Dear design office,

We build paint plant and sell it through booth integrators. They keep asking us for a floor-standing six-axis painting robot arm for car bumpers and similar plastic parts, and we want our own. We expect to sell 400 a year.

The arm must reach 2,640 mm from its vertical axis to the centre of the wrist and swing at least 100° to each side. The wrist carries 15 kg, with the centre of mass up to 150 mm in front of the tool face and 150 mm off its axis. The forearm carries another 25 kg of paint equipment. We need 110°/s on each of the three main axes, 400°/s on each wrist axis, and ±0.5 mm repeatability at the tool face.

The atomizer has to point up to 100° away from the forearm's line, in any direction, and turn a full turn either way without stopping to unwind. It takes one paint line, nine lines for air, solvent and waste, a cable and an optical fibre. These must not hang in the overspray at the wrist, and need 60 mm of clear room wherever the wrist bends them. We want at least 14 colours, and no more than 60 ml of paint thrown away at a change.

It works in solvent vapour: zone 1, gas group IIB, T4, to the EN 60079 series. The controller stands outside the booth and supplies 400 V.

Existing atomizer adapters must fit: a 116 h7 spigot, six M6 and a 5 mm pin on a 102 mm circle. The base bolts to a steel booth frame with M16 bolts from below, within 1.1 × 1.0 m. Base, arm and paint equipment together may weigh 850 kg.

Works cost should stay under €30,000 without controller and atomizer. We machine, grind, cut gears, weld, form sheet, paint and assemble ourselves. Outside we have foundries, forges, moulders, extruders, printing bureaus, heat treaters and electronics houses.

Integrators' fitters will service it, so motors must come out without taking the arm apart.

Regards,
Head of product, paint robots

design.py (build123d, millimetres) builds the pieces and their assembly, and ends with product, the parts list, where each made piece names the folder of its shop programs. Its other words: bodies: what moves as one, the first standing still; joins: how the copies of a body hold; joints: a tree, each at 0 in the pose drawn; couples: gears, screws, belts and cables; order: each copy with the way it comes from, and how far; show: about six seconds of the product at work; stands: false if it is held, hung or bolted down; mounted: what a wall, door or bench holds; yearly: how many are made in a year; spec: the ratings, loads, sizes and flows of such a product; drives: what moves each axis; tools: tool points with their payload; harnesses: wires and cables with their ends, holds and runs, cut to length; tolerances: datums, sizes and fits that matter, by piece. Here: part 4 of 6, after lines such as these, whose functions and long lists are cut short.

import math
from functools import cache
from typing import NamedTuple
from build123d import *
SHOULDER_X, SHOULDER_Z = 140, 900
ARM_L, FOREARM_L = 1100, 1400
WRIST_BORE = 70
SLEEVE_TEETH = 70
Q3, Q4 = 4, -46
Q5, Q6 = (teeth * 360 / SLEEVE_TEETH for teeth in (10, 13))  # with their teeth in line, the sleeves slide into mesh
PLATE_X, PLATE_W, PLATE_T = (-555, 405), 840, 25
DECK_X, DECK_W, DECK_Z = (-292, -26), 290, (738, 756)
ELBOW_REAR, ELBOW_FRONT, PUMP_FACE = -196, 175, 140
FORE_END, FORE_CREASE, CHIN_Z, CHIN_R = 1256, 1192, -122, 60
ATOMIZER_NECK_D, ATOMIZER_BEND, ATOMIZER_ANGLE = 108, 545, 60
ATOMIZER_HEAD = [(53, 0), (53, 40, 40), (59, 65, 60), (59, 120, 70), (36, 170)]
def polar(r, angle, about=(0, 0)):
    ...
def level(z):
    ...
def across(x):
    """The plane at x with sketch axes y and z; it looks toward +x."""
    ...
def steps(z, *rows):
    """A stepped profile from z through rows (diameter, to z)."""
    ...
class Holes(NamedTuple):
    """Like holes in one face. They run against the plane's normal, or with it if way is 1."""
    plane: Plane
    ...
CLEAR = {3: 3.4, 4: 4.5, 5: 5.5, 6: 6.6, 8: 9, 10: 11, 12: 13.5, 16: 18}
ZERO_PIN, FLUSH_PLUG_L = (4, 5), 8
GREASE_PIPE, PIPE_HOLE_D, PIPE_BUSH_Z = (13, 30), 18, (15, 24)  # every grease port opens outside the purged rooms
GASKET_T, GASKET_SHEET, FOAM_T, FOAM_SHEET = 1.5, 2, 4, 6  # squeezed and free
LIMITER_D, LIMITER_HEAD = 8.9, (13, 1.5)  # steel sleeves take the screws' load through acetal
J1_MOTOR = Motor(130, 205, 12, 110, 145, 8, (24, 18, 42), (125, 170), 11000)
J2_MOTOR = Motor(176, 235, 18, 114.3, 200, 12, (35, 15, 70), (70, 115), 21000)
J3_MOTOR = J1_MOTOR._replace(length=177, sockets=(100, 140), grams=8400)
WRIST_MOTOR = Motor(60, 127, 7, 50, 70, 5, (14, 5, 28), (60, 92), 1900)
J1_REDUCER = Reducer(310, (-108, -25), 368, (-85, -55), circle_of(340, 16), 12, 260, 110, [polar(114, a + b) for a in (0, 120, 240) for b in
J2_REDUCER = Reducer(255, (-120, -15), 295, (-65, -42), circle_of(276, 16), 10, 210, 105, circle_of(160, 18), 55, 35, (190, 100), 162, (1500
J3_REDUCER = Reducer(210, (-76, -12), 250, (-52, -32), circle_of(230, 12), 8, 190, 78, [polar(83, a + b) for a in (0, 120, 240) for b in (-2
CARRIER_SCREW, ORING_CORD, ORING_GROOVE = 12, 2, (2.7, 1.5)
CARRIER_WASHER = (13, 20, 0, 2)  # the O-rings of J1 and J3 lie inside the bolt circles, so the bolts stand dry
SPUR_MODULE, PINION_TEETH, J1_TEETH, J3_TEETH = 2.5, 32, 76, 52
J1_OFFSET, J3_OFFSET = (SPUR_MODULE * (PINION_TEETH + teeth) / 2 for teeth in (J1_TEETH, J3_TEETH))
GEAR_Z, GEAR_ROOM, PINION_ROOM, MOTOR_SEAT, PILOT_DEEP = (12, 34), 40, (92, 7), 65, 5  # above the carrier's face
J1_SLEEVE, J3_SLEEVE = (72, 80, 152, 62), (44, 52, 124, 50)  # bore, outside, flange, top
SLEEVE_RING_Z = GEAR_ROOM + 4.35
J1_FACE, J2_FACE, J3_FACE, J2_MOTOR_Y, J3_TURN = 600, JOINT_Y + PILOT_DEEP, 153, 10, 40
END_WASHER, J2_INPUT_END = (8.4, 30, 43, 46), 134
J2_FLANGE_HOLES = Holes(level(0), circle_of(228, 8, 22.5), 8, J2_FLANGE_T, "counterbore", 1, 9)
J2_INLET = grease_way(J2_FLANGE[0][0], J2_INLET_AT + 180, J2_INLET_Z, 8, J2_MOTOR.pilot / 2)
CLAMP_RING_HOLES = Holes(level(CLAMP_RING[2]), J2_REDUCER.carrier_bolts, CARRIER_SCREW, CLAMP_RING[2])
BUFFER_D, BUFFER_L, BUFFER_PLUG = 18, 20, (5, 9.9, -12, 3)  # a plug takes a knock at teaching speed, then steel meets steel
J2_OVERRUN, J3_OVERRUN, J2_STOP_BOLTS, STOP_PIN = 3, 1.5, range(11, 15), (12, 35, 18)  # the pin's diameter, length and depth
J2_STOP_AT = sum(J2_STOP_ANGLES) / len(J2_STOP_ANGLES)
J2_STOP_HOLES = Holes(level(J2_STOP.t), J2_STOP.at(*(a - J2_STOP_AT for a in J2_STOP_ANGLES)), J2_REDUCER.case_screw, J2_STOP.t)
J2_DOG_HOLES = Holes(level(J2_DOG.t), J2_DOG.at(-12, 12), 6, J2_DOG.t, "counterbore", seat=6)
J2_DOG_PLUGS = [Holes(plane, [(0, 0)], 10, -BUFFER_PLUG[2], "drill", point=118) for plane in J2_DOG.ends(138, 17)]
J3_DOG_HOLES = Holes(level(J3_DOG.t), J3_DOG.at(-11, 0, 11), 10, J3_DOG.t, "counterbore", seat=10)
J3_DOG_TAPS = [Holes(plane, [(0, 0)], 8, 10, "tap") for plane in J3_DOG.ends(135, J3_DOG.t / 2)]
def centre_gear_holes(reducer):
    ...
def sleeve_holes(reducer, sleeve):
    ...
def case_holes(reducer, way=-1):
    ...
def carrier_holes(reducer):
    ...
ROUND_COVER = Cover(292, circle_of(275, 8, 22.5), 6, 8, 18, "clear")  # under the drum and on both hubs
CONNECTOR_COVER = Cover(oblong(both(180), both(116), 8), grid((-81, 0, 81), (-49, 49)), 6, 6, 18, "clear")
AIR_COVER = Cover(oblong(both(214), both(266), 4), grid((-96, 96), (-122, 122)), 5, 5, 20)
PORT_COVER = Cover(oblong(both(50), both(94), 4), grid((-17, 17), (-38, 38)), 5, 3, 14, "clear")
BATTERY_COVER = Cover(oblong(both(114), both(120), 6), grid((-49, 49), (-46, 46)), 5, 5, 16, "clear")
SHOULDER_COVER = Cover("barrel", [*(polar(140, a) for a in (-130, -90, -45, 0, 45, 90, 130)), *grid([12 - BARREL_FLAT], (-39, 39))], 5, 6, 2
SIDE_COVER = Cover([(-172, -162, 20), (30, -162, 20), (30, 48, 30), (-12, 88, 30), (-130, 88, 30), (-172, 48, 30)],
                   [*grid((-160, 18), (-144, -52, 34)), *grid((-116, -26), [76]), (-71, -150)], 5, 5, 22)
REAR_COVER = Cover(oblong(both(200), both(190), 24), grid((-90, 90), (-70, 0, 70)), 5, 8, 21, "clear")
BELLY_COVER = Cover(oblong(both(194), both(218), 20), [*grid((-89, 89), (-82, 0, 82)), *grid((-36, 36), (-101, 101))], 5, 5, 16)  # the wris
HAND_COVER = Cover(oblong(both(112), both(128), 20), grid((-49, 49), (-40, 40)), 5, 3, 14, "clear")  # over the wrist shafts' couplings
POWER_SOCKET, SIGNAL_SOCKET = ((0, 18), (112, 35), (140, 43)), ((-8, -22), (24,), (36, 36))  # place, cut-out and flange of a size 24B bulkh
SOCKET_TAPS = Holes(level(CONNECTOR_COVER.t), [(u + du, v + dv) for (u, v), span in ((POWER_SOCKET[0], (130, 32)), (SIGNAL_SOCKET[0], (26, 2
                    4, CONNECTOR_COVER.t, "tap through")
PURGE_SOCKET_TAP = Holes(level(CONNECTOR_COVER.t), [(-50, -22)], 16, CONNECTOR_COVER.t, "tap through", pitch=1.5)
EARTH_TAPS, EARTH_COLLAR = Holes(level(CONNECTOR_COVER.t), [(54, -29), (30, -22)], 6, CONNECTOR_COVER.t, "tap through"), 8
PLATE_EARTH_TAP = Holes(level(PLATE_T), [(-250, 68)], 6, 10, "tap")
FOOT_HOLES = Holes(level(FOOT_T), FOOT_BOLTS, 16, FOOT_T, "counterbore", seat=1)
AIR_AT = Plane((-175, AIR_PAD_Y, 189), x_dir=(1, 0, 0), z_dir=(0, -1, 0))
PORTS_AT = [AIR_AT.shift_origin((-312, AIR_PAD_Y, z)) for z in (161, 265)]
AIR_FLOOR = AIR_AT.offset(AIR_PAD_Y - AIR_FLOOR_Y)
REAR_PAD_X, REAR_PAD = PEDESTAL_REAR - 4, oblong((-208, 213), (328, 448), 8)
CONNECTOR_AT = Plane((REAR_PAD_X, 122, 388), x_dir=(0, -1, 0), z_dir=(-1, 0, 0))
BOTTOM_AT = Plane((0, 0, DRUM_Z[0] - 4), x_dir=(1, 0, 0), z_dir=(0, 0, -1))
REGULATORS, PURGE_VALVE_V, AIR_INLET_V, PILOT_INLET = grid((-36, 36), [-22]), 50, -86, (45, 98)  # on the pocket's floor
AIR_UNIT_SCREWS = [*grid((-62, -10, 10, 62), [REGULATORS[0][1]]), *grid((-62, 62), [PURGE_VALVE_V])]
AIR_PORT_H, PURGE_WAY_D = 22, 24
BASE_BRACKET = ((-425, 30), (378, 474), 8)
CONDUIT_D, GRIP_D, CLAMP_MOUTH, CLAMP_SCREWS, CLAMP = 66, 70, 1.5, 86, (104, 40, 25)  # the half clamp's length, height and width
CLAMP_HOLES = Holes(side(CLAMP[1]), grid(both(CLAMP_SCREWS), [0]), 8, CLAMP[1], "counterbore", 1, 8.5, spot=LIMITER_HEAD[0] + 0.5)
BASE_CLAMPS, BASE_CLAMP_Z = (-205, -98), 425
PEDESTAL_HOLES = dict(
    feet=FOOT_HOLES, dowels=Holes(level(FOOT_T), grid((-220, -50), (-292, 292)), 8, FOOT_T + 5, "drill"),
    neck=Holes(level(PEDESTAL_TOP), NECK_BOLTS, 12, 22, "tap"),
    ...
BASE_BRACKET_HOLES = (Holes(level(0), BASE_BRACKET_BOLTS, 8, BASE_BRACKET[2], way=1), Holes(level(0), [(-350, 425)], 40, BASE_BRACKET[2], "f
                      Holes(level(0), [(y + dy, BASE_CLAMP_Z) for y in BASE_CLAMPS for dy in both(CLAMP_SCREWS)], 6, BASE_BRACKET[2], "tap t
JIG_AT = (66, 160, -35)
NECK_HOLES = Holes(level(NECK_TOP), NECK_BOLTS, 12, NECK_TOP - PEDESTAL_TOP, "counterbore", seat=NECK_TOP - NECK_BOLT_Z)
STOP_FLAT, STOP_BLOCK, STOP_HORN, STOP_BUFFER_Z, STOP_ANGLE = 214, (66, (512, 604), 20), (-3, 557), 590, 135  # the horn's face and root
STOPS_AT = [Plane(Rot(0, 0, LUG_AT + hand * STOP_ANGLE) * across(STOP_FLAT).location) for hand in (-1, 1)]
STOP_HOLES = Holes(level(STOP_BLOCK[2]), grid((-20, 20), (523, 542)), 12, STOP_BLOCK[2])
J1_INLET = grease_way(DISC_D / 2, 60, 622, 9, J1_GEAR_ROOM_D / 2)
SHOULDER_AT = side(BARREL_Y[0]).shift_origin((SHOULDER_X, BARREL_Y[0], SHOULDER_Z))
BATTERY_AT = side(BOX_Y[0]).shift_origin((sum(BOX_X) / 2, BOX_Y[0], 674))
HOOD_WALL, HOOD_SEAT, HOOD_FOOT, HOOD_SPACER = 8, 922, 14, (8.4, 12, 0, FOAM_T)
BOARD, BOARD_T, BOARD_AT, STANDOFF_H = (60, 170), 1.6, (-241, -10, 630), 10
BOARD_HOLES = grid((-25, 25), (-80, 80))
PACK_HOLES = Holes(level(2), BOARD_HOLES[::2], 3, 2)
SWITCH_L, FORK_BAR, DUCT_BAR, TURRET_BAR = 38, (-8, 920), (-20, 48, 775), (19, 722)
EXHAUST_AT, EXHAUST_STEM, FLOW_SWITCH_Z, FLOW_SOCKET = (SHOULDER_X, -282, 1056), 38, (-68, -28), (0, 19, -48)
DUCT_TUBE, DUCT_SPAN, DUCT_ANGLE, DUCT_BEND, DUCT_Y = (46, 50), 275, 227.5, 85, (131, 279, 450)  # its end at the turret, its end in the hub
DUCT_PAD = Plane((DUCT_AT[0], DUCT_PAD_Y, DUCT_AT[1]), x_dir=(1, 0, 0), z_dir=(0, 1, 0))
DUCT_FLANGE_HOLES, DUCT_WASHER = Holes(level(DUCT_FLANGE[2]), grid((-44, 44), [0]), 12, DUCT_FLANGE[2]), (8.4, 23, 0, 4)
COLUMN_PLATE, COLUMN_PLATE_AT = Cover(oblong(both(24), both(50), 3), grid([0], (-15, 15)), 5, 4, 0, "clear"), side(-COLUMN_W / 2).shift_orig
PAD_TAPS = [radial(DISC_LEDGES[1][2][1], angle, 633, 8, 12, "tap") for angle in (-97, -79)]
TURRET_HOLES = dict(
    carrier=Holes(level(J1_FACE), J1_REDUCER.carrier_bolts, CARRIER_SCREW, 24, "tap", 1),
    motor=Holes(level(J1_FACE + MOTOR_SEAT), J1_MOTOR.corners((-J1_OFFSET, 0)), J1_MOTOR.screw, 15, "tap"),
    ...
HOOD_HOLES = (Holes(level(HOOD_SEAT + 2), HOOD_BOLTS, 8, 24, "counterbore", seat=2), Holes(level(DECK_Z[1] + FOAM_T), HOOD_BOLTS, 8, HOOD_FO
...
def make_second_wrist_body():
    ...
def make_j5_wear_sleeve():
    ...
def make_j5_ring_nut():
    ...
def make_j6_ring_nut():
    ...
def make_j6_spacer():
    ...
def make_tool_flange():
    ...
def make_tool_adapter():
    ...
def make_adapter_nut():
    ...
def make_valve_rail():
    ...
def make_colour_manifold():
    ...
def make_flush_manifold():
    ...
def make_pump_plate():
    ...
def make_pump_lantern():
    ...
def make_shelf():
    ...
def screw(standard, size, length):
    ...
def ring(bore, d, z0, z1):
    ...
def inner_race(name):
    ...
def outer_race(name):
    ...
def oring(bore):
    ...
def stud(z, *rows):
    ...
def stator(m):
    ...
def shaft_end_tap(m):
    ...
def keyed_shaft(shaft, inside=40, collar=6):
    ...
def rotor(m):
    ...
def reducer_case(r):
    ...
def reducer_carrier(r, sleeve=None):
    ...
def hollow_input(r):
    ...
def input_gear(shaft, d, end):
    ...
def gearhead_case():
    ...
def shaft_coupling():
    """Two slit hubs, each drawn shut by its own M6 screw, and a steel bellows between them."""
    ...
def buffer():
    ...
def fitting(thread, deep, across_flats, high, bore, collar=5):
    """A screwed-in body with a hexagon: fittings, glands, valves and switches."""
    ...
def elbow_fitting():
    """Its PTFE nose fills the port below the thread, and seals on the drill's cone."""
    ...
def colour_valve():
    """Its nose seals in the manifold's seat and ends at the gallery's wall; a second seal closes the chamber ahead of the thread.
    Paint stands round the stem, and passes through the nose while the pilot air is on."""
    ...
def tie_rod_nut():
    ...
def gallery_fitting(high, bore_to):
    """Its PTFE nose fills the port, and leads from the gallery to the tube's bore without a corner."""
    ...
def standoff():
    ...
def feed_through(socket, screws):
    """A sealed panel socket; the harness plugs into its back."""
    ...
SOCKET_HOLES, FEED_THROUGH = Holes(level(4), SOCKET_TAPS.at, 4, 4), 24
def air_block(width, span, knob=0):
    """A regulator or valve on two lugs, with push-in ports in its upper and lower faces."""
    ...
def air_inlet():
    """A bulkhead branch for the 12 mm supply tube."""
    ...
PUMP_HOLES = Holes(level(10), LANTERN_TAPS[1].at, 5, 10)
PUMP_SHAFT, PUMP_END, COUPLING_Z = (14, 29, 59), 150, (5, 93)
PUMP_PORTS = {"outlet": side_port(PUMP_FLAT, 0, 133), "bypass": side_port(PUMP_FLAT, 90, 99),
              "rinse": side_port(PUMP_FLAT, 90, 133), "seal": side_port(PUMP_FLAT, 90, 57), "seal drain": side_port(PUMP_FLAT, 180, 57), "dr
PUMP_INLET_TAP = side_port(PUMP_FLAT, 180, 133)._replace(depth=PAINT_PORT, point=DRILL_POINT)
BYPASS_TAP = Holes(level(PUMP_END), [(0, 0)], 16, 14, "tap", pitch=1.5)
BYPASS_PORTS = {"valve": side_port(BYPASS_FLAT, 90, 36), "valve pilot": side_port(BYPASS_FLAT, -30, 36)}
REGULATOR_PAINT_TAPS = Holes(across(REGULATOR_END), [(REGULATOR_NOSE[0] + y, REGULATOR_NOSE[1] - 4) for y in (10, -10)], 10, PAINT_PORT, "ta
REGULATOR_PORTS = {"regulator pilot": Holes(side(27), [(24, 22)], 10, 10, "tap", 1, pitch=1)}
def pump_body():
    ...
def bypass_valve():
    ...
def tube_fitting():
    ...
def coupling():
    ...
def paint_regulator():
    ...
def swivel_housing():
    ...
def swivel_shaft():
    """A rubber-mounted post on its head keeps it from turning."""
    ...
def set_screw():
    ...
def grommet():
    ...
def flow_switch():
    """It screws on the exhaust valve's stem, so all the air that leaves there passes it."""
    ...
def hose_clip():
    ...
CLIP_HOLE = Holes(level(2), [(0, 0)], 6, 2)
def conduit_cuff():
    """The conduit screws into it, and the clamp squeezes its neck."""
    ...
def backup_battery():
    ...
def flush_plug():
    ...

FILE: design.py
GREASE_PIPE_TAP = Holes(level(GREASE_PIPE[1]), [(0, 0)], 10, FLUSH_PLUG_L + 2, "tap", pitch=1)


def grease_pipe():
    """A key in its hexagonal bore screws it in."""
    with BuildPart() as p:
        add(turned(stud(-FLUSH_PLUG_L, (10, 0), GREASE_PIPE), GREASE_PIPE_TAP))
        with BuildSketch(level(-FLUSH_PLUG_L)):
            RegularPolygon(3, 6, major_radius=False)
        extrude(amount=GREASE_PIPE[1], mode=SUB)
    return p.part


def earth_stud():
    with BuildPart() as p:
        add(fitting(6, 6, 11, EARTH_COLLAR, 0, EARTH_COLLAR))
        boss(level(EARTH_COLLAR), 6, 10)
    return p.part


def limiter(length):
    with BuildPart() as p:
        spin([*steps(-length, (LIMITER_D, 0), LIMITER_HEAD), *steps(LIMITER_HEAD[1], (CLEAR[6], -length))])
    return p.part


def lip_seal(name):
    """Its rubber case is oversize; the lip is drawn as it lies on its land."""
    bore, d, z0, z1 = SEALS[name]
    return ring(bore, d + 0.4, z0, z1)


SEAL_WASHER = (8.7, 14, 0, 1)


ATOMIZER_HEAD_AT = Pos(0, 0, ATOMIZER_BEND) * Rot(0, ATOMIZER_ANGLE, 0)


def atomizer():
    d, _, start, end = ATOMIZER_THREAD
    with BuildPart() as p:
        spin(stud(ADAPTER_TOP - 6, (WRIST_BORE - 0.2, ADAPTER_TOP), (134, start), (d, end), (ATOMIZER_NECK_D, ATOMIZER_BEND)))
        boss(level(ADAPTER_TOP), 5, -8, FLANGE_PIN.at)
        with Locations((0, 0, ATOMIZER_BEND)):
            Sphere(ATOMIZER_NECK_D / 2 + 0.2)
        spin([(0, 0), *ATOMIZER_HEAD, *steps(ATOMIZER_HEAD[-1][1], (14.1, BELL[0][1] - 0.5)), (0, BELL[0][1] - 0.5)], Plane(ATOMIZER_HEAD_AT))
    return p.part


def bell_cup():
    with BuildPart() as p:
        spin(BELL)
    return p.part


# ======== Where things stand
FLIP = Rot(180, 0, 0)


def up(z):
    return Pos(0, 0, z)


def turn(angle):
    return Rot(0, 0, angle)


BASE = up(PLATE_T)
ARM = BASE * Pos(SHOULDER_X, 0, SHOULDER_Z)
FORE = ARM * up(ARM_L) * Rot(0, -Q3, 0)
R1 = BASE * up(J1_FACE)
M1 = R1 * Pos(-J1_OFFSET, 0, MOTOR_SEAT) * FLIP
R2 = ARM * Pos(0, J2_FACE, 0) * Rot(-90, 0, 0)
M2 = R2 * up(J2_MOTOR_Y - J2_FACE) * turn(180)
C3 = ARM * Pos(0, J3_FACE, ARM_L) * Rot(90, 0, 0)
R3 = FORE * GEAR_CASE_AT.location
M3 = R3 * Pos(-J3_OFFSET, 0, MOTOR_SEAT) * FLIP * turn(J3_TURN - 90)
ROTOR1, ROTOR3 = M1 * turn(180 / PINION_TEETH), M3 * turn(90 - J3_TURN + 180 / PINION_TEETH)
F4 = FORE * Pos(FOREARM_L, 0, 0) * Rot(0, -90, 0)
A4 = F4 * turn(-Q4)
S5, S6 = A4 * turn(-Q5), A4 * turn(-Q5 - Q6)
A5 = A4 * TO_J5
B5 = A5 * turn(Q5)
IDLER = B5 * turn(Q6 + 180 / SMALL_BEVEL.teeth)
A6 = B5 * TO_J6
B6 = A6 * turn(Q6)
PINIONS = [F4 * Pos(*polar(SHAFT_R, a), FOREARM_L - BULKHEAD[1]) * turn(a + (a + Q4) * SLEEVE_TEETH / WRIST_PINION) * FLIP for a in SHAFT_ANGLES.values()]
PUMP = FORE * PUMP_AXIS.location
PUMP_BODY = PUMP * up(PUMP_PLATE_T + LANTERN_L)
ROOT = FORE * across(ELBOW_FRONT).location
GEARHEADS = [*(ROOT * Pos(*at, GEARHEAD_WELL[1]) * turn(90) for at in SHAFTS), PUMP]
OUTPUTS = [*(place * up(ELBOW_FRONT + GEARHEAD_WELL[1] - BULKHEAD[1]) for place in PINIONS), PUMP]
SMALL_MOTORS = [place * up(-GEARHEAD_L) for place in GEARHEADS]

LIFT = up(GASKET_T)
BOTTOM, CONNECTOR, BATTERY, SHOULDER_END = (BASE * plane.location for plane in (BOTTOM_AT, CONNECTOR_AT, BATTERY_AT, SHOULDER_AT))
HUB, HEAD = (ARM * plane.location for plane in HUBS_AT)
SIDE, REAR, BELLY, HAND_HOLE = (FORE * plane.location for plane in (SIDE_AT, REAR_AT, BELLY_AT, HAND_AT))
SOCKETS = CONNECTOR * up(GASKET_T + CONNECTOR_COVER.t)
PURGE_SOCKET = CONNECTOR * LIFT * PURGE_SOCKET_TAP.places()[0]


def inside_of(holes, k=0):
    """The far mouth of a through hole, looking away from the wall."""
    return holes.places(holes.depth)[k] * FLIP


EARTH_STUDS = [PLATE_EARTH_TAP.places()[0], CONNECTOR * LIFT * EARTH_TAPS.places()[0], CONNECTOR * LIFT * inside_of(EARTH_TAPS, 1), ARM * inside_of(ARM_HOLES["earth"]),
               FORE * inside_of(ELBOW_HOLES["earth"]), *(FORE * holes.places()[0] for holes in (ELBOW_HOLES["bond"], FOREARM_HOLES["earth"]))]
GAUGE_PLUG = BASE * PEDESTAL_HOLES["gauge"].places()[0]
POST = ARM * ARM_HOLES["post"].places()[0]
GREASE_PORTS = [(frame * holes.places()[0], piped) for frame, holes, piped in (  # inlet and outlet of J1, J2 and J3
    (BASE, J1_INLET[0], False), (R1, J1_REDUCER.port(), True), (M2, J2_INLET[0], True), (R2, J2_REDUCER.port(), True), (R3, GEAR_CASE_HOLES[3], False), (C3, J3_REDUCER.port(), True))]
GREASE_PIPES = [place for place, piped in GREASE_PORTS if piped]
FLUSH_PLUGS = [place * up(GREASE_PIPE[1] * piped) for place, piped in GREASE_PORTS] + [frame * holes.places(down)[0] for frame, holes, down in (
    (FORE, ELBOW_HOLES["gauge"], 0), (FORE, FOREARM_HOLES["grease"], 3), (A4, BODY1_HOLES["grease"], 1), (B5, BODY2_HOLES["grease"], 3.5))]
EXHAUSTS = [BASE * TURRET_HOLES["exhaust"].places()[0], FORE * ELBOW_HOLES["exhaust"].places()[0] * turn(90)]
J2_STOP_PLACE = R2 * up(J2_REDUCER.flange_z[1]) * turn(J2_STOP_AT)
CLAMP_RING_PLACE = R2 * up(HUB_SEAT_Y - J2_FACE)
DOGS = [ARM * plane.location for plane in DOGS_AT]
DOG_ENDS = [[dog * holes.places()[0] for holes in ends] for dog, ends in zip(DOGS, (J2_DOG_PLUGS, J3_DOG_TAPS))]
ORINGS = {"J1 O ring": J1_REDUCER.orings[0], "J2 O ring": J2_REDUCER.orings[0], "J2 inner O ring": J2_REDUCER.orings[1], "J3 O ring": J3_REDUCER.orings[0],
          "J1 sleeve O ring": J1_SLEEVE[1] - 2 * ORING_GROOVE[1], "J3 sleeve O ring": J3_SLEEVE[1] - 2 * ORING_GROOVE[1]}
IN_GROOVE = up(-ORING_GROOVE[1] / 2)
AIR = BASE * AIR_FLOOR.location
PURGE_NOZZLE = AIR * Pos(0, AIR_COVER.shape[2][1] - AIR_COVER.rim, AIR_PORT_H) * Rot(90, 0, 0)
STOPS = [BASE * plane.location for plane in STOPS_AT]
STOP_BLOCKS = [STOPS[0], STOPS[1] * up(STOP_BLOCK[2]) * Rot(0, 180, 0)]
STOP_BUFFERS = [place * Pos(STOP_HORN[0], STOP_BUFFER_Z, STOP_BLOCK[2] / 2) * Rot(0, 90, 0) for place in STOP_BLOCKS]
BOARD_PLACE = BASE * Pos(*BOARD_AT) * up(STANDOFF_H)
PACK_PLACE = BOARD_PLACE * up(BOARD_T)
BASE_BRACKET_PLACE = BASE * across(REAR_PAD_X - BASE_BRACKET[2]).location
ARM_BRACKET_PLACE = ARM * up(BRACKET_Z - ARM_BRACKET.width / 2)
CLAMPS = [*(BASE * Pos(REAR_PAD_X - BASE_BRACKET[2] - CLAMP[1], y, BASE_CLAMP_Z) * turn(90) for y in BASE_CLAMPS),
          *(ARM * Pos(ARM_BRACKET.path[-1][0] - ARM_BRACKET.t / 2 - CLAMP[1], y, BRACKET_Z) * turn(90) for y in ARM_CLAMPS),
          *(FORE * across(ELBOW_CLAMP_X).location * Pos(y, ELBOW_CLAMP_Z + CLAMP[1]) for y in ELBOW_CLAMPS)]
RAIL_PLACE = FORE * across(RAIL_X[0]).location * Pos(0, RAIL_Z)
MANIFOLD_PLACES = {stations: FORE * Pos(first, 0, RAIL_Z + RAIL.t) for stations, first in MANIFOLDS.items()}
SHELF_PLACE = FORE * up(SHELF_Z)
PAINT_REGULATOR = SHELF_PLACE * Pos(*PAINT_REGULATOR_AT, SHELF_T)
DUCT = ARM * Rot(-90, 0, 0) * turn(-DUCT_ANGLE)
DUCT_FOOT = BASE * DUCT_PAD.location
SMALL_RINGS, GUIDES = [S6, IDLER, IDLER * BACK_ALONG_J5, B6], [A4, A6]
RETAINER_PLACE = B5 * up(RETAINER[2])
CLIP = FORE * FOREARM_HOLES["clip"].places()[0]
GROMMET = FORE * FOREARM_HOLES["grommet"].places(CONE_WALL)[0] * FLIP
SET_SCREWS = [S6 * holes.places(SWIVEL_DIMPLE)[0] for holes in SWIVEL_TAPS]
BYPASS_VALVE = PUMP_BODY * BYPASS_TAP.places()[0]
TUBE_FITTINGS = {**{name: PUMP_BODY * holes.places()[0] for name, holes in PUMP_PORTS.items()}, **{name: BYPASS_VALVE * holes.places()[0] for name, holes in BYPASS_PORTS.items()},
                 **{name: PAINT_REGULATOR * holes.places()[0] for name, holes in REGULATOR_PORTS.items()}}
PUMP_ELBOWS = [*(PAINT_REGULATOR * place * turn(82) for place in REGULATOR_PAINT_TAPS.places()), PUMP_BODY * PUMP_INLET_TAP.places()[0] * turn(180)]
SWITCH = FORE * inside_of(ELBOW_HOLES["switch"])


def seats(holes, *frames):
    """Where the heads of the screws in these holes bear."""
    return [frame * place for frame in frames for place in holes.places(holes.seat)]


def raised(places, by):
    return [place * up(by) for place in places]


def on_manifolds(*patterns):
    return [place for stations, frame in MANIFOLD_PLACES.items() for name in patterns for place in seats(manifold_holes(stations)[name], frame)]


RING_DOWELS = [*raised(seats(SMALL_RING_PINS, *SMALL_RINGS), -RING_DOWEL[1]), *raised(seats(J5_SLEEVE_HOLES[1], S5), -RING_DOWEL[2]), *raised(seats(WRIST_RING_PINS, F4), -WRIST_RING_PINS.depth)]
COLOUR_BLOCKS = [MANIFOLD_PLACES[8], MANIFOLD_PLACES[8] * Pos(2 * manifold_ends(BLOCK_STATIONS)[1], 0) * turn(180)]
BLOCK_HOLES = manifold_holes(BLOCK_STATIONS)
TIE_ROD_ENDS = seats(BLOCK_HOLES["rear rods"], *COLOUR_BLOCKS)
CAP, FLUSH, BUTTON = "ISO4762", "ISO10642", "ISO7380"
SCREWS = {  # standard, size, length, places
    "Foot bolt": (CAP, 16, 60, seats(FOOT_HOLES, BASE * up(3))),
    "Air unit screw": (CAP, 5, 12, seats(Holes(level(5), AIR_UNIT_SCREWS, 5, 5), AIR)),
    "Air cover screw": (FLUSH, 5, 12, seats(AIR_COVER.holes(), BASE * AIR_AT.location)),
    "Port screw": (BUTTON, 5, 10, seats(PORT_COVER.holes(), *(BASE * plane.location for plane in PORTS_AT)) + seats(COLUMN_PLATE.holes(), BASE * COLUMN_PLATE_AT.location)),
    "Connector plate screw": (CAP, 6, 16, seats(CONNECTOR_COVER.holes(), CONNECTOR * LIFT)),
    "Socket screw": (CAP, 4, 10, seats(SOCKET_HOLES, SOCKETS)),
    "Bottom cover screw": (CAP, 6, 20, seats(ROUND_COVER.holes(), BOTTOM * LIFT)),
    "Bracket screw": (CAP, 8, 20, seats(BASE_BRACKET_HOLES[0], BASE_BRACKET_PLACE) + seats(ARM_BRACKET_HOLES[0], ARM_BRACKET_PLACE)),
    "Clamp screw": (CAP, 6, 80, raised(seats(CLAMP_HOLES, *CLAMPS), LIMITER_HEAD[1])),
    "Neck bolt": (CAP, 12, 85, seats(NECK_HOLES, BASE)),
    "Stop screw": (CAP, 12, 45, seats(STOP_HOLES, *STOPS)),
    "J1 case bolt": (CAP, 12, 50, seats(case_holes(J1_REDUCER), R1)),
    "J1 carrier bolt": (CAP, 12, 130, seats(carrier_holes(J1_REDUCER), R1)),
    "Centre gear screw": (CAP, 6, 35, seats(centre_gear_holes(J1_REDUCER), R1) + seats(centre_gear_holes(J3_REDUCER), R3)),
    "Sleeve screw": (CAP, 5, 16, seats(sleeve_holes(J1_REDUCER, J1_SLEEVE), R1) + seats(sleeve_holes(J3_REDUCER, J3_SLEEVE), R3)),
    "Pinion screw": (CAP, 8, 20, [place * up(END_WASHER[3]) for place in (ROTOR1, ROTOR3)]),
    "Motor screw": (CAP, 8, 25, seats(J1_MOTOR.holes(), M1, M3)),
    "Hood bolt": (CAP, 8, 180, raised(seats(HOOD_HOLES[0], BASE), SEAL_WASHER[3])),
    "Hood draw bolt": (CAP, 8, 200, raised(seats(HOOD_DRAW_HOLES[0], BASE), SEAL_WASHER[3])),
    "Board screw": (CAP, 3, 6, seats(Holes(level(BOARD_T), BOARD_HOLES[1::2], 3, BOARD_T), BOARD_PLACE)),
    "Battery screw": (CAP, 3, 8, seats(PACK_HOLES, PACK_PLACE)),
    "Battery cover screw": (BUTTON, 5, 16, seats(BATTERY_COVER.holes(), BATTERY * LIFT)),
    "Shoulder cover screw": (FLUSH, 5, 16, seats(SHOULDER_COVER.holes(), SHOULDER_END * LIFT)),
    "J2 flange screw": (CAP, 8, 40, seats(J2_FLANGE_HOLES, M2)),
    "J2 motor screw": (CAP, 12, 35, seats(J2_MOTOR.holes(), M2)),
    "Draw bolt": (CAP, 8, 80, [M2 * up(J2_INPUT_END)]),
    "J2 case bolt": (CAP, 10, 40, [place for k, place in enumerate(seats(case_holes(J2_REDUCER), R2)) if k not in J2_STOP_BOLTS]),
    "J2 stop bolt": (CAP, 10, 65, seats(J2_STOP_HOLES, J2_STOP_PLACE)),
    "J2 dog screw": (CAP, 6, 30, seats(J2_DOG_HOLES, DOGS[0])),
    "J3 dog screw": (CAP, 10, 25, seats(J3_DOG_HOLES, DOGS[1])),
    "J2 carrier bolt": (CAP, 12, 45, seats(CLAMP_RING_HOLES, CLAMP_RING_PLACE)),
    "Hub cover screw": (CAP, 6, 20, seats(ROUND_COVER.holes(), HUB * LIFT, HEAD * LIFT)),
    "J3 case bolt": (CAP, 8, 35, seats(case_holes(J3_REDUCER, 1), C3)),
    "J3 carrier bolt": (CAP, 12, 100, raised(seats(carrier_holes(J3_REDUCER), R3), CARRIER_WASHER[3])),
    "Gear case screw": (CAP, 8, 25, seats(GEAR_CASE_HOLES[0], R3)),
    "Side cover screw": (FLUSH, 5, 16, seats(SIDE_COVER.holes(), SIDE * LIFT)),
    "Rear cover screw": (CAP, 5, 16, seats(REAR_COVER.holes(), REAR * LIFT)),
    "Belly cover screw": (FLUSH, 5, 16, seats(BELLY_COVER.holes(), BELLY * LIFT)),
    "Hand hole cover screw": (BUTTON, 5, 12, seats(HAND_COVER.holes(), HAND_HOLE)),
    "Small motor screw": (CAP, 5, 16, seats(WRIST_MOTOR.holes(), *SMALL_MOTORS)),
    "Gearhead screw": (CAP, 5, 16, seats(MOTOR_PLATE_HOLES[1], ROOT)),
    "Motor plate screw": (CAP, 5, 16, seats(MOTOR_PLATE_HOLES[0], ROOT)),
    "Root bolt": (CAP, 10, 40, seats(FOREARM_HOLES["root"], FORE)),
    "Swivel screw": (CAP, 5, 16, seats(FOREARM_HOLES["swivel"], FORE)),
    "Chin screw": (CAP, 6, 25, seats(WRIST_PLATE_HOLES[1], F4)),
    "Cone screw": (CAP, 5, 25, seats(FOREARM_HOLES["cone"], FORE)),
    "Wrist ring screw": (CAP, 5, 16, seats(WRIST_PLATE_HOLES[0], F4)),
    "J4 hub screw": (CAP, 5, 16, seats(J4_HUB_HOLES, A4)),
    "Drive ring screw": (CAP, 4, 12, seats(DRIVE_RING_HOLES, S5)),
    "Driven ring screw": (CAP, 4, 20, seats(DRIVEN_RING_HOLES, B5)),
    "Bevel screw": (CAP, 3, 12, seats(SMALL_RING_HOLES, *SMALL_RINGS)),
    "Retainer screw": (FLUSH, 3, 8, seats(RETAINER_HOLES[0], RETAINER_PLACE)),
    "Guide screw": (CAP, 3, 10, seats(GUIDE_HOLES, *GUIDES)),
    "Duct screw": (CAP, 8, 30, raised(seats(DUCT_FLANGE_HOLES, DUCT_FOOT), DUCT_WASHER[3])),
    "Pad screw": (BUTTON, 8, 10, [BASE * holes.places()[0] for holes in PAD_TAPS]),
    "Tool screw": (CAP, 6, 50, raised(seats(ADAPTER_HOLES[0], B6), LIMITER_HEAD[1])),
    "Rail screw": (CAP, 6, 12, seats(RAIL_HOLES[0], RAIL_PLACE) + seats(SHELF_HOLES[0], SHELF_PLACE) + seats(CLIP_HOLE, CLIP)),
    "Manifold screw": (BUTTON, 5, 10, seats(RAIL_HOLES[1], RAIL_PLACE) + seats(SHELF_HOLES[1], SHELF_PLACE)),
    "Pump plate screw": (CAP, 6, 20, seats(PUMP_PLATE_HOLES[0], PUMP)),
    "Pump gearhead screw": (CAP, 5, 16, seats(PUMP_PLATE_HOLES[1], PUMP)),
    "Lantern screw": (CAP, 5, 20, seats(PUMP_PLATE_HOLES[2], PUMP) + seats(PUMP_HOLES, PUMP_BODY))}
BEARING_PLACES = {
    "Sleeve": [S5 * up(46), S5 * up(164), B5 * up(46)], "Middle": [A4 * up(69), A4 * up(150)], "J4": [F4 * up(J4_BEARING_Z)], "J5": [A5 * up(50)], "J6": [A6 * up(68)],
    "Pinion": [place * up(-BEARINGS["Pinion"][2]) for place in PINIONS], "Journal": [place * up(FORE_END - BULKHEAD[1]) for place in PINIONS]}


def each(places, piece):
    return [place * piece for place in places]


def screws(name):
    return each(SCREWS[name][3], screw(*SCREWS[name][:3]))


if __name__ == "__main__":
    assembly = Compound(children=[
        Location() * make_floor_plate(),  # Floor plate-1
        BASE * make_pedestal(),  # Pedestal-1
        *each(seats(FOOT_HOLES, BASE), ring(17, 30, 0, 3)),  # Foot washer
        BASE * Pos(*JIG_AT[:2]) * turn(JIG_AT[2]) * Rot(90, 0, 0) * make_lifting_jig(),  # Lifting jig-1
        BASE * AIR_AT.location * make_air_unit_cover(),  # Air unit cover-1
        *each([BASE * plane.location for plane in PORTS_AT], make_port_plate()),  # Port plate
        *each([AIR * Pos(*at) for at in REGULATORS], air_block(40, 52, 28)),  # Air regulator
        AIR * Pos(0, PURGE_VALVE_V) * air_block(110, 124),  # Purge valve-1
        AIR * Pos(0, AIR_INLET_V) * air_inlet(),  # Air inlet-1
        AIR * Pos(*PILOT_INLET) * fitting(10, 24, 14, 30, 0),  # Pilot inlet-1
        PURGE_NOZZLE * turned([*steps(-8, (PURGE_WAY_D + 2, 0), (PURGE_WAY_D + 8, 3)), *steps(3, (6, -8))]),  # Purge nozzle-1
        BOTTOM * LIFT * make_bottom_cover(),  # Bottom cover-1
        *each([BOTTOM, HUB, HEAD], make_round_gasket()),  # Round gasket
        CONNECTOR * make_connector_gasket(),  # Connector gasket-1
        CONNECTOR * LIFT * make_connector_plate(),  # Connector plate-1
        SOCKETS * feed_through(POWER_SOCKET, SOCKET_TAPS.at[:4]),  # Power socket-1
        SOCKETS * feed_through(SIGNAL_SOCKET, SOCKET_TAPS.at[4:]),  # Signal socket-1
        PURGE_SOCKET * fitting(16, FEED_THROUGH, 19, 18, 0),  # Purge socket-1
        *each(EARTH_STUDS, earth_stud()),  # Earth stud
        BASE_BRACKET_PLACE * make_base_bracket(),  # Base bracket-1
        *each([place * turn(angle) for place in CLAMPS[:4] for angle in (180, 0)], make_conduit_clamp()),  # Conduit clamp
        *each([place * turn(angle) for place in CLAMPS[4:] for angle in (180, 0)], make_clamp_half()),  # Clamp half
        *each(seats(CLAMP_HOLES, *CLAMPS), limiter(2 * CLAMP[1] - CLAMP_HOLES.seat)),  # Clamp limiter
        *each(CLAMPS[4:], conduit_cuff()),  # Conduit cuff
        *each(CLAMPS[4:], ring(*CUFF_BAND)),  # Cuff band
        *each([place * up(z) for place in CLAMPS[4:] for z in CUFF_TIES], ring(*CUFF_TIE)),  # Cuff tie
        GAUGE_PLUG * fitting(10, 10, 14, 6, 0),  # Screw plug-1
        *each(GREASE_PIPES, grease_pipe()),  # Grease pipe
        *each(GREASE_PIPES, ring(GREASE_PIPE[0] - 0.4, PIPE_HOLE_D + 0.6, *PIPE_BUSH_Z)),  # Pipe bush
        *each(FLUSH_PLUGS, flush_plug()),  # Flush plug
        BASE * make_neck_ring(),  # Neck ring-1
        *each(STOP_BLOCKS, make_stop_block()),  # Stop block
        *each(STOP_BUFFERS + DOG_ENDS[1], buffer()),  # Buffer
        BASE * lip_seal("J1"),  # J1 seal-1
        R1 * reducer_case(J1_REDUCER),  # J1 reducer case-1
        R1 * reducer_carrier(J1_REDUCER, J1_SLEEVE),  # J1 reducer carrier-1
        R1 * hollow_input(J1_REDUCER),  # J1 reducer input-1

        R1 * IN_GROOVE * oring(ORINGS["J1 O ring"]),  # J1 O ring-1
        R1 * up(SLEEVE_RING_Z) * oring(ORINGS["J1 sleeve O ring"]),  # J1 sleeve O ring-1
        R1 * make_j1_centre_gear(),  # J1 centre gear-1
        R1 * make_j1_cable_sleeve(),  # J1 cable sleeve-1
        BASE * make_turret(),  # Turret-1
        BASE * make_j1_wear_sleeve(),  # J1 wear sleeve-1
        BASE * COLUMN_PLATE_AT.location * make_column_plate(),  # Column plate-1
        M1 * stator(J1_MOTOR),  # J1 motor-1
        ROTOR1 * rotor(J1_MOTOR),  # J1 rotor-1
        *each([ROTOR1, ROTOR3], make_motor_pinion()),  # Motor pinion
        *each([ROTOR1, ROTOR3], ring(*END_WASHER)),  # End washer
        BASE * make_motor_hood(),  # Motor hood-1
        BASE * up(DECK_Z[1]) * make_deck_gasket(),  # Deck gasket-1
        *each(seats(TURRET_HOLES["hood"], BASE), ring(*HOOD_SPACER)),  # Hood spacer
        *each(seats(HOOD_HOLES[0], BASE) + seats(HOOD_DRAW_HOLES[0], BASE), ring(*SEAL_WASHER)),  # M8 sealing washer
        BASE * across(DECK_X[1] - FOAM_SHEET).location * make_hood_seal(),  # Hood seal-1
        BATTERY * make_battery_gasket(),  # Battery gasket-1
        BATTERY * LIFT * make_battery_cover(),  # Battery cover-1
        *each(seats(TURRET_HOLES["board"], BASE), standoff()),  # Standoff
        BOARD_PLACE * make_encoder_board(),  # Encoder board-1
        PACK_PLACE * backup_battery(),  # Backup battery-1
        SWITCH * fitting(10, 10, 27, SWITCH_L, 0),  # Pressure switch-1
        *each(EXHAUSTS, fitting(16, EXHAUST_STEM, 22, 46, 10, 14)),  # Exhaust valve
        *each(EXHAUSTS, flow_switch()),  # Flow switch
        DUCT * make_cable_duct(),  # Cable duct-1
        DUCT_FOOT * make_duct_flange(),  # Duct flange-1
        DUCT * up(DUCT_Y[1]) * make_duct_wear_sleeve(),  # Duct wear sleeve-1
        HUB * LIFT * lip_seal("Duct"),  # Duct seal-1
        HUB * LIFT * make_duct_bush(),  # Duct bush-1
        DUCT_FOOT * make_duct_mouth(),  # Duct mouth-1
        POST * turned(stud(-9.5, (6, 0), TIE_POST, (13, TIE_POST[1] + 5.5))),  # Tie post-1
        *each(seats(DUCT_FLANGE_HOLES, DUCT_FOOT), ring(*DUCT_WASHER)),  # Duct washer
        SHOULDER_END * make_shoulder_gasket(),  # Shoulder gasket-1
        SHOULDER_END * LIFT * make_shoulder_cover(),  # Shoulder cover-1
        R2 * reducer_case(J2_REDUCER),  # J2 reducer case-1
        R2 * reducer_carrier(J2_REDUCER),  # J2 reducer carrier-1
        M2 * input_gear(J2_MOTOR.shaft, J2_REDUCER.input_d, J2_INPUT_END),  # J2 reducer input-1
        R2 * IN_GROOVE * oring(ORINGS["J2 O ring"]),  # J2 O ring-1
        R2 * IN_GROOVE * oring(ORINGS["J2 inner O ring"]),  # J2 inner O ring-1
        M2 * make_j2_motor_flange(),  # J2 motor flange-1
        M2 * stator(J2_MOTOR),  # J2 motor-1
        M2 * rotor(J2_MOTOR),  # J2 rotor-1
        ARM * make_lower_arm(),  # Lower arm-1
        CLAMP_RING_PLACE * make_clamp_ring(),  # Clamp ring-1
        J2_STOP_PLACE * make_j2_stop(),  # J2 stop-1
        *each(raised(seats(ARM_HOLES["pins"], ARM), -STOP_PIN[2]), turned(stud(0, STOP_PIN[:2]))),  # Stop pin
        DOGS[0] * make_j2_dog(),  # J2 dog-1
        *each(DOG_ENDS[0], ring(*BUFFER_PLUG)),  # Buffer plug
        DOGS[1] * make_j3_dog(),  # J3 dog-1
        HUB * LIFT * make_hub_cover(),  # Hub cover-1
        HEAD * LIFT * make_head_cover(),  # Head cover-1
        ARM_BRACKET_PLACE * make_arm_bracket(),  # Arm bracket-1
        C3 * reducer_case(J3_REDUCER),  # J3 reducer case-1
        R3 * reducer_carrier(J3_REDUCER, J3_SLEEVE),  # J3 reducer carrier-1
        R3 * hollow_input(J3_REDUCER),  # J3 reducer input-1
        *each(seats(carrier_holes(J3_REDUCER), R3), ring(*CARRIER_WASHER)),  # Carrier washer
        R3 * IN_GROOVE * oring(ORINGS["J3 O ring"]),  # J3 O ring-1
        R3 * up(SLEEVE_RING_Z) * oring(ORINGS["J3 sleeve O ring"]),  # J3 sleeve O ring-1
        R3 * make_j3_centre_gear(),  # J3 centre gear-1
        R3 * make_j3_cable_sleeve(),  # J3 cable sleeve-1
        R3 * make_j3_gear_case(),  # J3 gear case-1
        M3 * stator(J3_MOTOR),  # J3 motor-1
        ROTOR3 * rotor(J3_MOTOR),  # J3 rotor-1
        FORE * make_elbow_housing(),  # Elbow housing-1
        SIDE * make_side_gasket(),  # Side gasket-1
        SIDE * LIFT * make_side_cover(),  # Side cover-1
        REAR * make_rear_gasket(),  # Rear gasket-1
        REAR * LIFT * make_rear_cover(),  # Rear cover-1
        BELLY * make_belly_gasket(),  # Belly gasket-1
        BELLY * LIFT * make_belly_cover(),  # Belly cover-1
        ROOT * make_motor_plate(),  # Motor plate-1
        *each(raised(seats(ELBOW_HOLES["pins"], FORE) + seats(FOREARM_HOLES["dowels"], FORE), -10), turned(stud(0, (6, 20)))),  # Plate dowel
        *each(GEARHEADS, gearhead_case()),  # Gearhead case
        *each(OUTPUTS, keyed_shaft(GEARHEAD_SHAFT, 24, 3)),  # Gearhead output
        *each(SMALL_MOTORS, input_gear(WRIST_MOTOR.shaft, 26, 33.5)),  # Gearhead sun
        *each(SMALL_MOTORS, stator(WRIST_MOTOR)),  # Small motor
        *each(SMALL_MOTORS, rotor(WRIST_MOTOR)),  # Small rotor
        FORE * make_forearm(),  # Forearm-1
        HAND_HOLE * make_hand_hole_cover(),  # Hand hole cover-1
        *each(raised(PINIONS, TUBE_END - SHAFT_TUBE_L), make_shaft_tube()),  # Shaft tube
        *each(raised(PINIONS, BELLOWS_X - BULKHEAD[1]), shaft_coupling()),  # Shaft coupling
        *each(raised(seats(PINION_PIN_HOLE, *PINIONS), -SHAFT_TUBE[1]), turned(stud(0, (SHAFT_PIN[0], SHAFT_TUBE[1])))),  # Shaft pin
        PINIONS[0] * make_j4_pinion(),  # J4 pinion-1
        PINIONS[1] * make_j5_pinion(),  # J5 pinion-1
        PINIONS[2] * make_j6_pinion(),  # J6 pinion-1
        F4 * make_wrist_plate(),  # Wrist plate-1
        F4 * make_wrist_ring(),  # Wrist ring-1
        F4 * lip_seal("J4"),  # J4 seal-1
        A4 * make_j4_hub(),  # J4 hub-1
        A4 * make_j4_lock_nut(),  # J4 lock nut-1
        A4 * make_first_wrist_body(),  # First wrist body-1
        S5 * make_j5_sleeve(),  # J5 sleeve-1
        S5 * make_j5_drive_ring(),  # J5 drive ring-1
        S6 * make_j6_sleeve(),  # J6 sleeve-1
        S6 * swivel_housing(),  # Swivel housing-1
        F4 * swivel_shaft(),  # Swivel shaft-1
        *each(SET_SCREWS, set_screw()),  # Set screw
        *screws("Swivel screw"),  # Swivel screw
        F4 * lip_seal("Tail"),  # Tail seal-1
        *each(SMALL_RINGS, make_small_bevel_ring()),  # Small bevel ring
        *each(raised(SMALL_RINGS, BEVEL_SHIM[2]), make_bevel_shim()),  # Bevel shim
        *each(RING_DOWELS, turned(stud(0, RING_DOWEL[:2]))),  # Ring dowel
        *each(GUIDES, make_hose_guide()),  # Hose guide
        *each([place * leg for place in GUIDES for leg in (Location(), TO_J5)], ring(*GLIDE_RING)),  # Glide ring
        A5 * make_j5_ring_nut(),  # J5 ring nut-1
        A5 * lip_seal("J5"),  # J5 seal-1
        B5 * make_j5_driven_ring(),  # J5 driven ring-1
        B5 * up(SHIM[2]) * make_backlash_shim(),  # Backlash shim-1
        RETAINER_PLACE * make_idler_retainer(),  # Idler retainer-1
        *each(raised(seats(BODY2_PINS, B5), -BODY_DOWEL[2]), turned(stud(0, BODY_DOWEL[:2]))),  # Body dowel
        B5 * make_j5_wear_sleeve(),  # J5 wear sleeve-1
        B5 * make_second_wrist_body(),  # Second wrist body-1
        IDLER * make_idler_sleeve(),  # Idler sleeve-1
        A6 * make_j6_ring_nut(),  # J6 ring nut-1
        A6 * lip_seal("J6"),  # J6 seal-1
        B6 * make_j6_spacer(),  # J6 spacer-1
        B6 * make_tool_flange(),  # Tool flange-1
        B6 * up(sum(FLANGE_GROOVE[1:]) / 2) * oring(112.5),  # Flange O ring-1
        B6 * FLANGE_PIN.places(FLANGE_PIN.depth)[0] * turned(stud(0, (5, 16))),  # Flange pin-1
        *each(BEARING_PLACES["Sleeve"], inner_race("Sleeve")),  # Sleeve bearing inner
        *each(BEARING_PLACES["Sleeve"], outer_race("Sleeve")),  # Sleeve bearing outer
        *each(BEARING_PLACES["Middle"], inner_race("Middle")),  # Middle bearing inner
        *each(BEARING_PLACES["Middle"], outer_race("Middle")),  # Middle bearing outer
        *each(BEARING_PLACES["J4"], inner_race("J4")),  # J4 bearing inner
        *each(BEARING_PLACES["J4"], outer_race("J4")),  # J4 bearing outer
        *each(BEARING_PLACES["J5"], inner_race("J5")),  # J5 bearing inner
        *each(BEARING_PLACES["J5"], outer_race("J5")),  # J5 bearing outer
        *each(BEARING_PLACES["J6"], inner_race("J6")),  # J6 bearing inner
        *each(BEARING_PLACES["J6"], outer_race("J6")),  # J6 bearing outer
        *each(BEARING_PLACES["Pinion"], inner_race("Pinion")),  # Pinion bearing inner
        *each(BEARING_PLACES["Pinion"], outer_race("Pinion")),  # Pinion bearing outer
        *each(BEARING_PLACES["Journal"], inner_race("Journal")),  # Journal bearing inner
        *each(BEARING_PLACES["Journal"], outer_race("Journal")),  # Journal bearing outer
        B6 * make_tool_adapter(),  # Tool adapter-1
        *each(seats(ADAPTER_HOLES[0], B6), limiter(ADAPTER_HOLES[0].depth - ADAPTER_HOLES[0].seat)),  # Tool limiter
        B6 * make_adapter_nut(),  # Adapter nut-1
        B6 * atomizer(),  # Atomizer-1
        B6 * ATOMIZER_HEAD_AT * bell_cup(),  # Bell cup-1
        RAIL_PLACE * make_valve_rail(),  # Valve rail-1
        *each(COLOUR_BLOCKS, make_colour_manifold()),  # Colour manifold
        COLOUR_BLOCKS[0] * BLOCK_HOLES["front"].places()[0] * oring(GALLERY_D),  # Gallery O ring-1
        *each(raised(seats(BLOCK_HOLES["front dowel"], *COLOUR_BLOCKS), -BLOCK_DOWEL[1] / 2), turned(stud(0, BLOCK_DOWEL))),  # Block dowel
        *each(raised(seats(BLOCK_HOLES["front rods"], COLOUR_BLOCKS[0]), -TIE_ROD[1] / 2), turned(stud(0, TIE_ROD))),  # Tie rod
        *each(TIE_ROD_ENDS, ring(*TIE_WASHER)),  # Tie rod washer
        *each(raised(TIE_ROD_ENDS, TIE_WASHER[3]), tie_rod_nut()),  # Tie rod nut
        MANIFOLD_PLACES[2] * make_flush_manifold(),  # Flush manifold-1
        *each(on_manifolds("near", "far"), colour_valve()),  # Colour valve
        *each(on_manifolds("ports") + PUMP_ELBOWS, elbow_fitting()),  # Elbow fitting
        *each(on_manifolds("rear", "front")[:3], gallery_fitting(GALLERY_FITTING_L, GALLERY_FITTING_L)),  # Gallery fitting
        on_manifolds("front")[1] * gallery_fitting(CHECK_VALVE_L, GALLERY_FITTING_L),  # Check valve-1
        GROMMET * grommet(),  # Grommet-1
        CLIP * hose_clip(),  # Hose clip-1
        PUMP * make_pump_plate(),  # Pump plate-1
        PUMP * up(PUMP_PLATE_T) * make_pump_lantern(),  # Pump lantern-1
        PUMP * coupling(),  # Pump coupling-1
        PUMP_BODY * pump_body(),  # Pump-1
        BYPASS_VALVE * bypass_valve(),  # Bypass valve-1
        *each(TUBE_FITTINGS.values(), tube_fitting()),  # Tube fitting
        PUMP_BODY * FLIP * keyed_shaft(PUMP_SHAFT, 30, 3),  # Pump shaft-1
        SHELF_PLACE * make_shelf(),  # Shelf-1
        PAINT_REGULATOR * paint_regulator(),  # Paint regulator-1
        *screws("Foot bolt"),  # Foot bolt
        *screws("Air unit screw"),  # Air unit screw
        *screws("Air cover screw"),  # Air cover screw
        *screws("Port screw"),  # Port screw
        *screws("Connector plate screw"),  # Connector plate screw
        *screws("Socket screw"),  # Socket screw
        *screws("Bottom cover screw"),  # Bottom cover screw
        *screws("Bracket screw"),  # Bracket screw
        *screws("Clamp screw"),  # Clamp screw
        *screws("Neck bolt"),  # Neck bolt
        *screws("Stop screw"),  # Stop screw
        *screws("J1 case bolt"),  # J1 case bolt
        *screws("J1 carrier bolt"),  # J1 carrier bolt
        *screws("Centre gear screw"),  # Centre gear screw
        *screws("Sleeve screw"),  # Sleeve screw
        *screws("Pinion screw"),  # Pinion screw
        *screws("Motor screw"),  # Motor screw
        *screws("Hood bolt"),  # Hood bolt
        *screws("Hood draw bolt"),  # Hood draw bolt
        *screws("Board screw"),  # Board screw
        *screws("Battery screw"),  # Battery screw
        *screws("Battery cover screw"),  # Battery cover screw
        *screws("Shoulder cover screw"),  # Shoulder cover screw
        *screws("J2 flange screw"),  # J2 flange screw
        *screws("J2 motor screw"),  # J2 motor screw
        *screws("Draw bolt"),  # Draw bolt
        *screws("J2 case bolt"),  # J2 case bolt
        *screws("J2 stop bolt"),  # J2 stop bolt
        *screws("J2 dog screw"),  # J2 dog screw
        *screws("J3 dog screw"),  # J3 dog screw
        *screws("J2 carrier bolt"),  # J2 carrier bolt
        *screws("Hub cover screw"),  # Hub cover screw
        *screws("J3 case bolt"),  # J3 case bolt
        *screws("J3 carrier bolt"),  # J3 carrier bolt
        *screws("Gear case screw"),  # Gear case screw
        *screws("Side cover screw"),  # Side cover screw
        *screws("Rear cover screw"),  # Rear cover screw
        *screws("Belly cover screw"),  # Belly cover screw
        *screws("Hand hole cover screw"),  # Hand hole cover screw
        *screws("Small motor screw"),  # Small motor screw
        *screws("Gearhead screw"),  # Gearhead screw
        *screws("Motor plate screw"),  # Motor plate screw
        *screws("Root bolt"),  # Root bolt
        *screws("Chin screw"),  # Chin screw
        *screws("Cone screw"),  # Cone screw
        *screws("Wrist ring screw"),  # Wrist ring screw
        *screws("J4 hub screw"),  # J4 hub screw
        *screws("Drive ring screw"),  # Drive ring screw
        *screws("Driven ring screw"),  # Driven ring screw
        *screws("Bevel screw"),  # Bevel screw
        *screws("Retainer screw"),  # Retainer screw
        *screws("Guide screw"),  # Guide screw
        *screws("Duct screw"),  # Duct screw
        *screws("Pad screw"),  # Pad screw
        *screws("Tool screw"),  # Tool screw
        *screws("Rail screw"),  # Rail screw
        *screws("Manifold screw"),  # Manifold screw
        *screws("Pump plate screw"),  # Pump plate screw
        *screws("Pump gearhead screw"),  # Pump gearhead screw
        *screws("Lantern screw"),  # Lantern screw
    ])


# ======== The product
def copies(name, first=1, last=0):
    return [f"{name}-{k}" for k in range(first, (last or len(SCREWS[name][3])) + 1)]


def ones(*names):
    return [f"{name}-1" for name in names]


def spot(frame, x=0, y=0, z=0):
    return [round(v, 3) for v in (frame * Pos(x, y, z)).position]


def way(frame, x=0, y=0, z=1):
    return [round(v, 6) for v in ((frame * Pos(x, y, z)).position - frame.position).normalized()]


def female(*patterns):
    return [{"male": False, "d": h.size, "pitch": pitch_of(h), "from": spot(place), "to": spot(place, z=-h.depth)} for h in patterns for place in h.places()]


def thread(d, pitch, z0, z1, male=True):
    return [{"male": male, "d": d, "pitch": pitch, "from": [0, 0, z0], "to": [0, 0, z1]}]


def bought(name, finish="steel", material="steel", grams=0, threads=()):
    return {"bought": name, "finish": finish, "material": material, **({"grams": grams} if grams else {}), **({"threads": threads} if threads else {})}


CREAM, GREY, BLACK, WHITE = "#e2e8bc paint", "#8f8a76 metallic paint", "black plastic", "white plastic"
CAST, PLATE_AL, BAR_AL, MILD, GEAR_STEEL = "aluminium A356", "aluminium 5052-H32", "aluminium 6061-T6", "mild steel S235", "alloy steel 42CrMo4"
MADE = [
    (MILD, "#6b6650 paint", ["Floor plate"]),
    ("cast iron", CREAM, ["Pedestal"]),
    (CAST, CREAM, ["Neck ring", "Turret", "Motor hood", "Lower arm", "Head cover", "Elbow housing", "Rear cover", "Forearm"]),
    (MILD, CREAM, ["Lifting jig", "Port plate", "Bottom cover", "Connector plate", "Base bracket", "J3 dog", "Column plate", "Cable duct", "Duct flange"]),
    ("structural steel S355", CREAM, ["Stop block"]),
    ("wear steel 450 HB", "blackened steel", ["J2 stop", "J2 dog"]),
    (PLATE_AL, CREAM, ["Battery cover", "Shoulder cover", "Side cover", "Belly cover", "Hand hole cover"]),
    (PLATE_AL, "aluminium", ["Air unit cover"]),
    (BAR_AL, CREAM, ["Hub cover", "J3 gear case", "Wrist plate"]),
    (BAR_AL, "aluminium", ["J2 motor flange", "Motor plate", "Pump plate", "Pump lantern"]),
    (CAST, GREY, ["First wrist body", "Second wrist body"]),
    (BAR_AL, GREY, ["Wrist ring"]),
    ("steel C45", GREY, ["J5 ring nut"]),
    ("steel C45", "nickel", ["J6 ring nut"]),
    (GEAR_STEEL, "nickel", ["Tool flange"]),  # quenched and tempered stock, as for the J4 hub: a seal's lip runs on each
    ("steel C45", "blackened steel", ["J4 lock nut", "Idler sleeve", "J6 spacer", "J1 cable sleeve", "J3 cable sleeve"]),
    (GEAR_STEEL, "steel", ["J1 wear sleeve", "Duct wear sleeve", "J5 wear sleeve"]),
    ("structural steel S355", "blackened steel", ["Clamp ring", "Idler retainer"]),
    (GEAR_STEEL, "blackened steel", ["Shaft tube"]),
    (GEAR_STEEL, "steel", ["J1 centre gear", "J3 centre gear", "Motor pinion", "J4 pinion", "J5 pinion", "J6 pinion", "J4 hub", "J5 sleeve", "J6 sleeve",
                           "Small bevel ring", "J5 drive ring", "J5 driven ring"]),
    ("stainless steel 304", "stainless steel", ["Arm bracket", "Valve rail", "Shelf"]),
    ("spring steel", "steel", ["Backlash shim", "Bevel shim"]),
    ("PA12", WHITE, ["Hose guide"]),
    ("acetal (POM)", WHITE, ["Clamp half", "Conduit clamp", "Tool adapter", "Adapter nut", "Duct bush", "Duct mouth"]),
    ("acetal (POM)", BLACK, ["Colour manifold", "Flush manifold"]),  # the conductive grade POM-C ELS, which drains the valves' static to the rail
    ("rubber FKM", "black rubber", ["Round gasket", "Connector gasket", "Battery gasket", "Shoulder gasket", "Side gasket", "Rear gasket", "Belly gasket"]),
    ("foam", "light grey plastic", ["Deck gasket", "Hood seal"]),  # closed-cell FKM sponge
    ("FR4", "green plastic", ["Encoder board"])]
PIECES = {name: {"folder": name.lower().replace(" ", "_"), "material": material, "finish": finish} for material, finish, names in MADE for name in names}
for outer, inner, size in (("J4 hub", "J4 lock nut", J4_THREAD), ("First wrist body", "J5 ring nut", J5_THREAD), ("Second wrist body", "J6 ring nut", J6_THREAD)):
    frame = {J4_THREAD: Location(), J5_THREAD: TO_J5, J6_THREAD: TO_J6}[size]
    PIECES[outer]["threads"] = [{**thread(*size)[0], "from": spot(frame, z=size[2]), "to": spot(frame, z=size[3])}]
    PIECES[inner]["threads"] = thread(*size, male=False)
BRIGHT_SCREWS = [name for name in SCREWS if "cover" in name or name.split()[0] in ("Port", "Pad", "Connector", "Socket", "Bracket", "Clamp", "Hood", "Duct", "Rail", "Manifold", "Pump", "Lantern", "Swivel")]
PIECES |= {name: {"bought": f"{standard} M{size}x{length}", "finish": "zinc" if name in BRIGHT_SCREWS else "blackened steel"} for name, (standard, size, length, _) in SCREWS.items()}
for name in ("Neck bolt", "Stop screw", "Pad screw"):
    PIECES[name]["finish"] = CREAM
for name, (bore, d, width) in BEARINGS.items():
    kind = {"Pinion": "sealed ball bearing 6002-2RS", "Journal": "double-row ball bearing 3000-2RS"}.get(name, f"crossed roller bearing RAU{bore}08 with one-piece rings")
    PIECES |= {f"{name} bearing {race}": bought(f"{kind}, {bore} x {d} x {width}") for race in ("inner", "outer")}
PIECES |= {f"{name} seal": bought(f"rotary lip seal {bore} x {d} x {z1 - z0}, FKM with an antistatic carbon-PTFE lip{', turned to order' * (name not in ('J1', 'Tail'))}", "black rubber", "rubber FKM")
           for name, (bore, d, z0, z1) in SEALS.items()}
for name, m, rating in (("J1", J1_MOTOR, "3 kW 14.3 N m up to 3000 rpm"), ("J2", J2_MOTOR, "5 kW 23.9 N m up to 3000 rpm"), ("J3", J3_MOTOR, "2 kW 9.55 N m up to 3000 rpm"),
                        ("Small", WRIST_MOTOR, "600 W 1.9 N m up to 4200 rpm")):
    unit = f"AC servo motor 400 V {rating} with {'shaft oil seal, ' * (m is not WRIST_MOTOR)}24 V brake and {'safety-rated ' * (name in ('J2', 'J3'))}23-bit absolute encoder for intrinsically safe battery backup"
    PIECES[f"{name} motor"] = bought(unit, "black paint", grams=0.8 * m.grams)
    PIECES[f"{name} rotor"] = bought(unit, grams=0.2 * m.grams, threads=female(shaft_end_tap(m)))
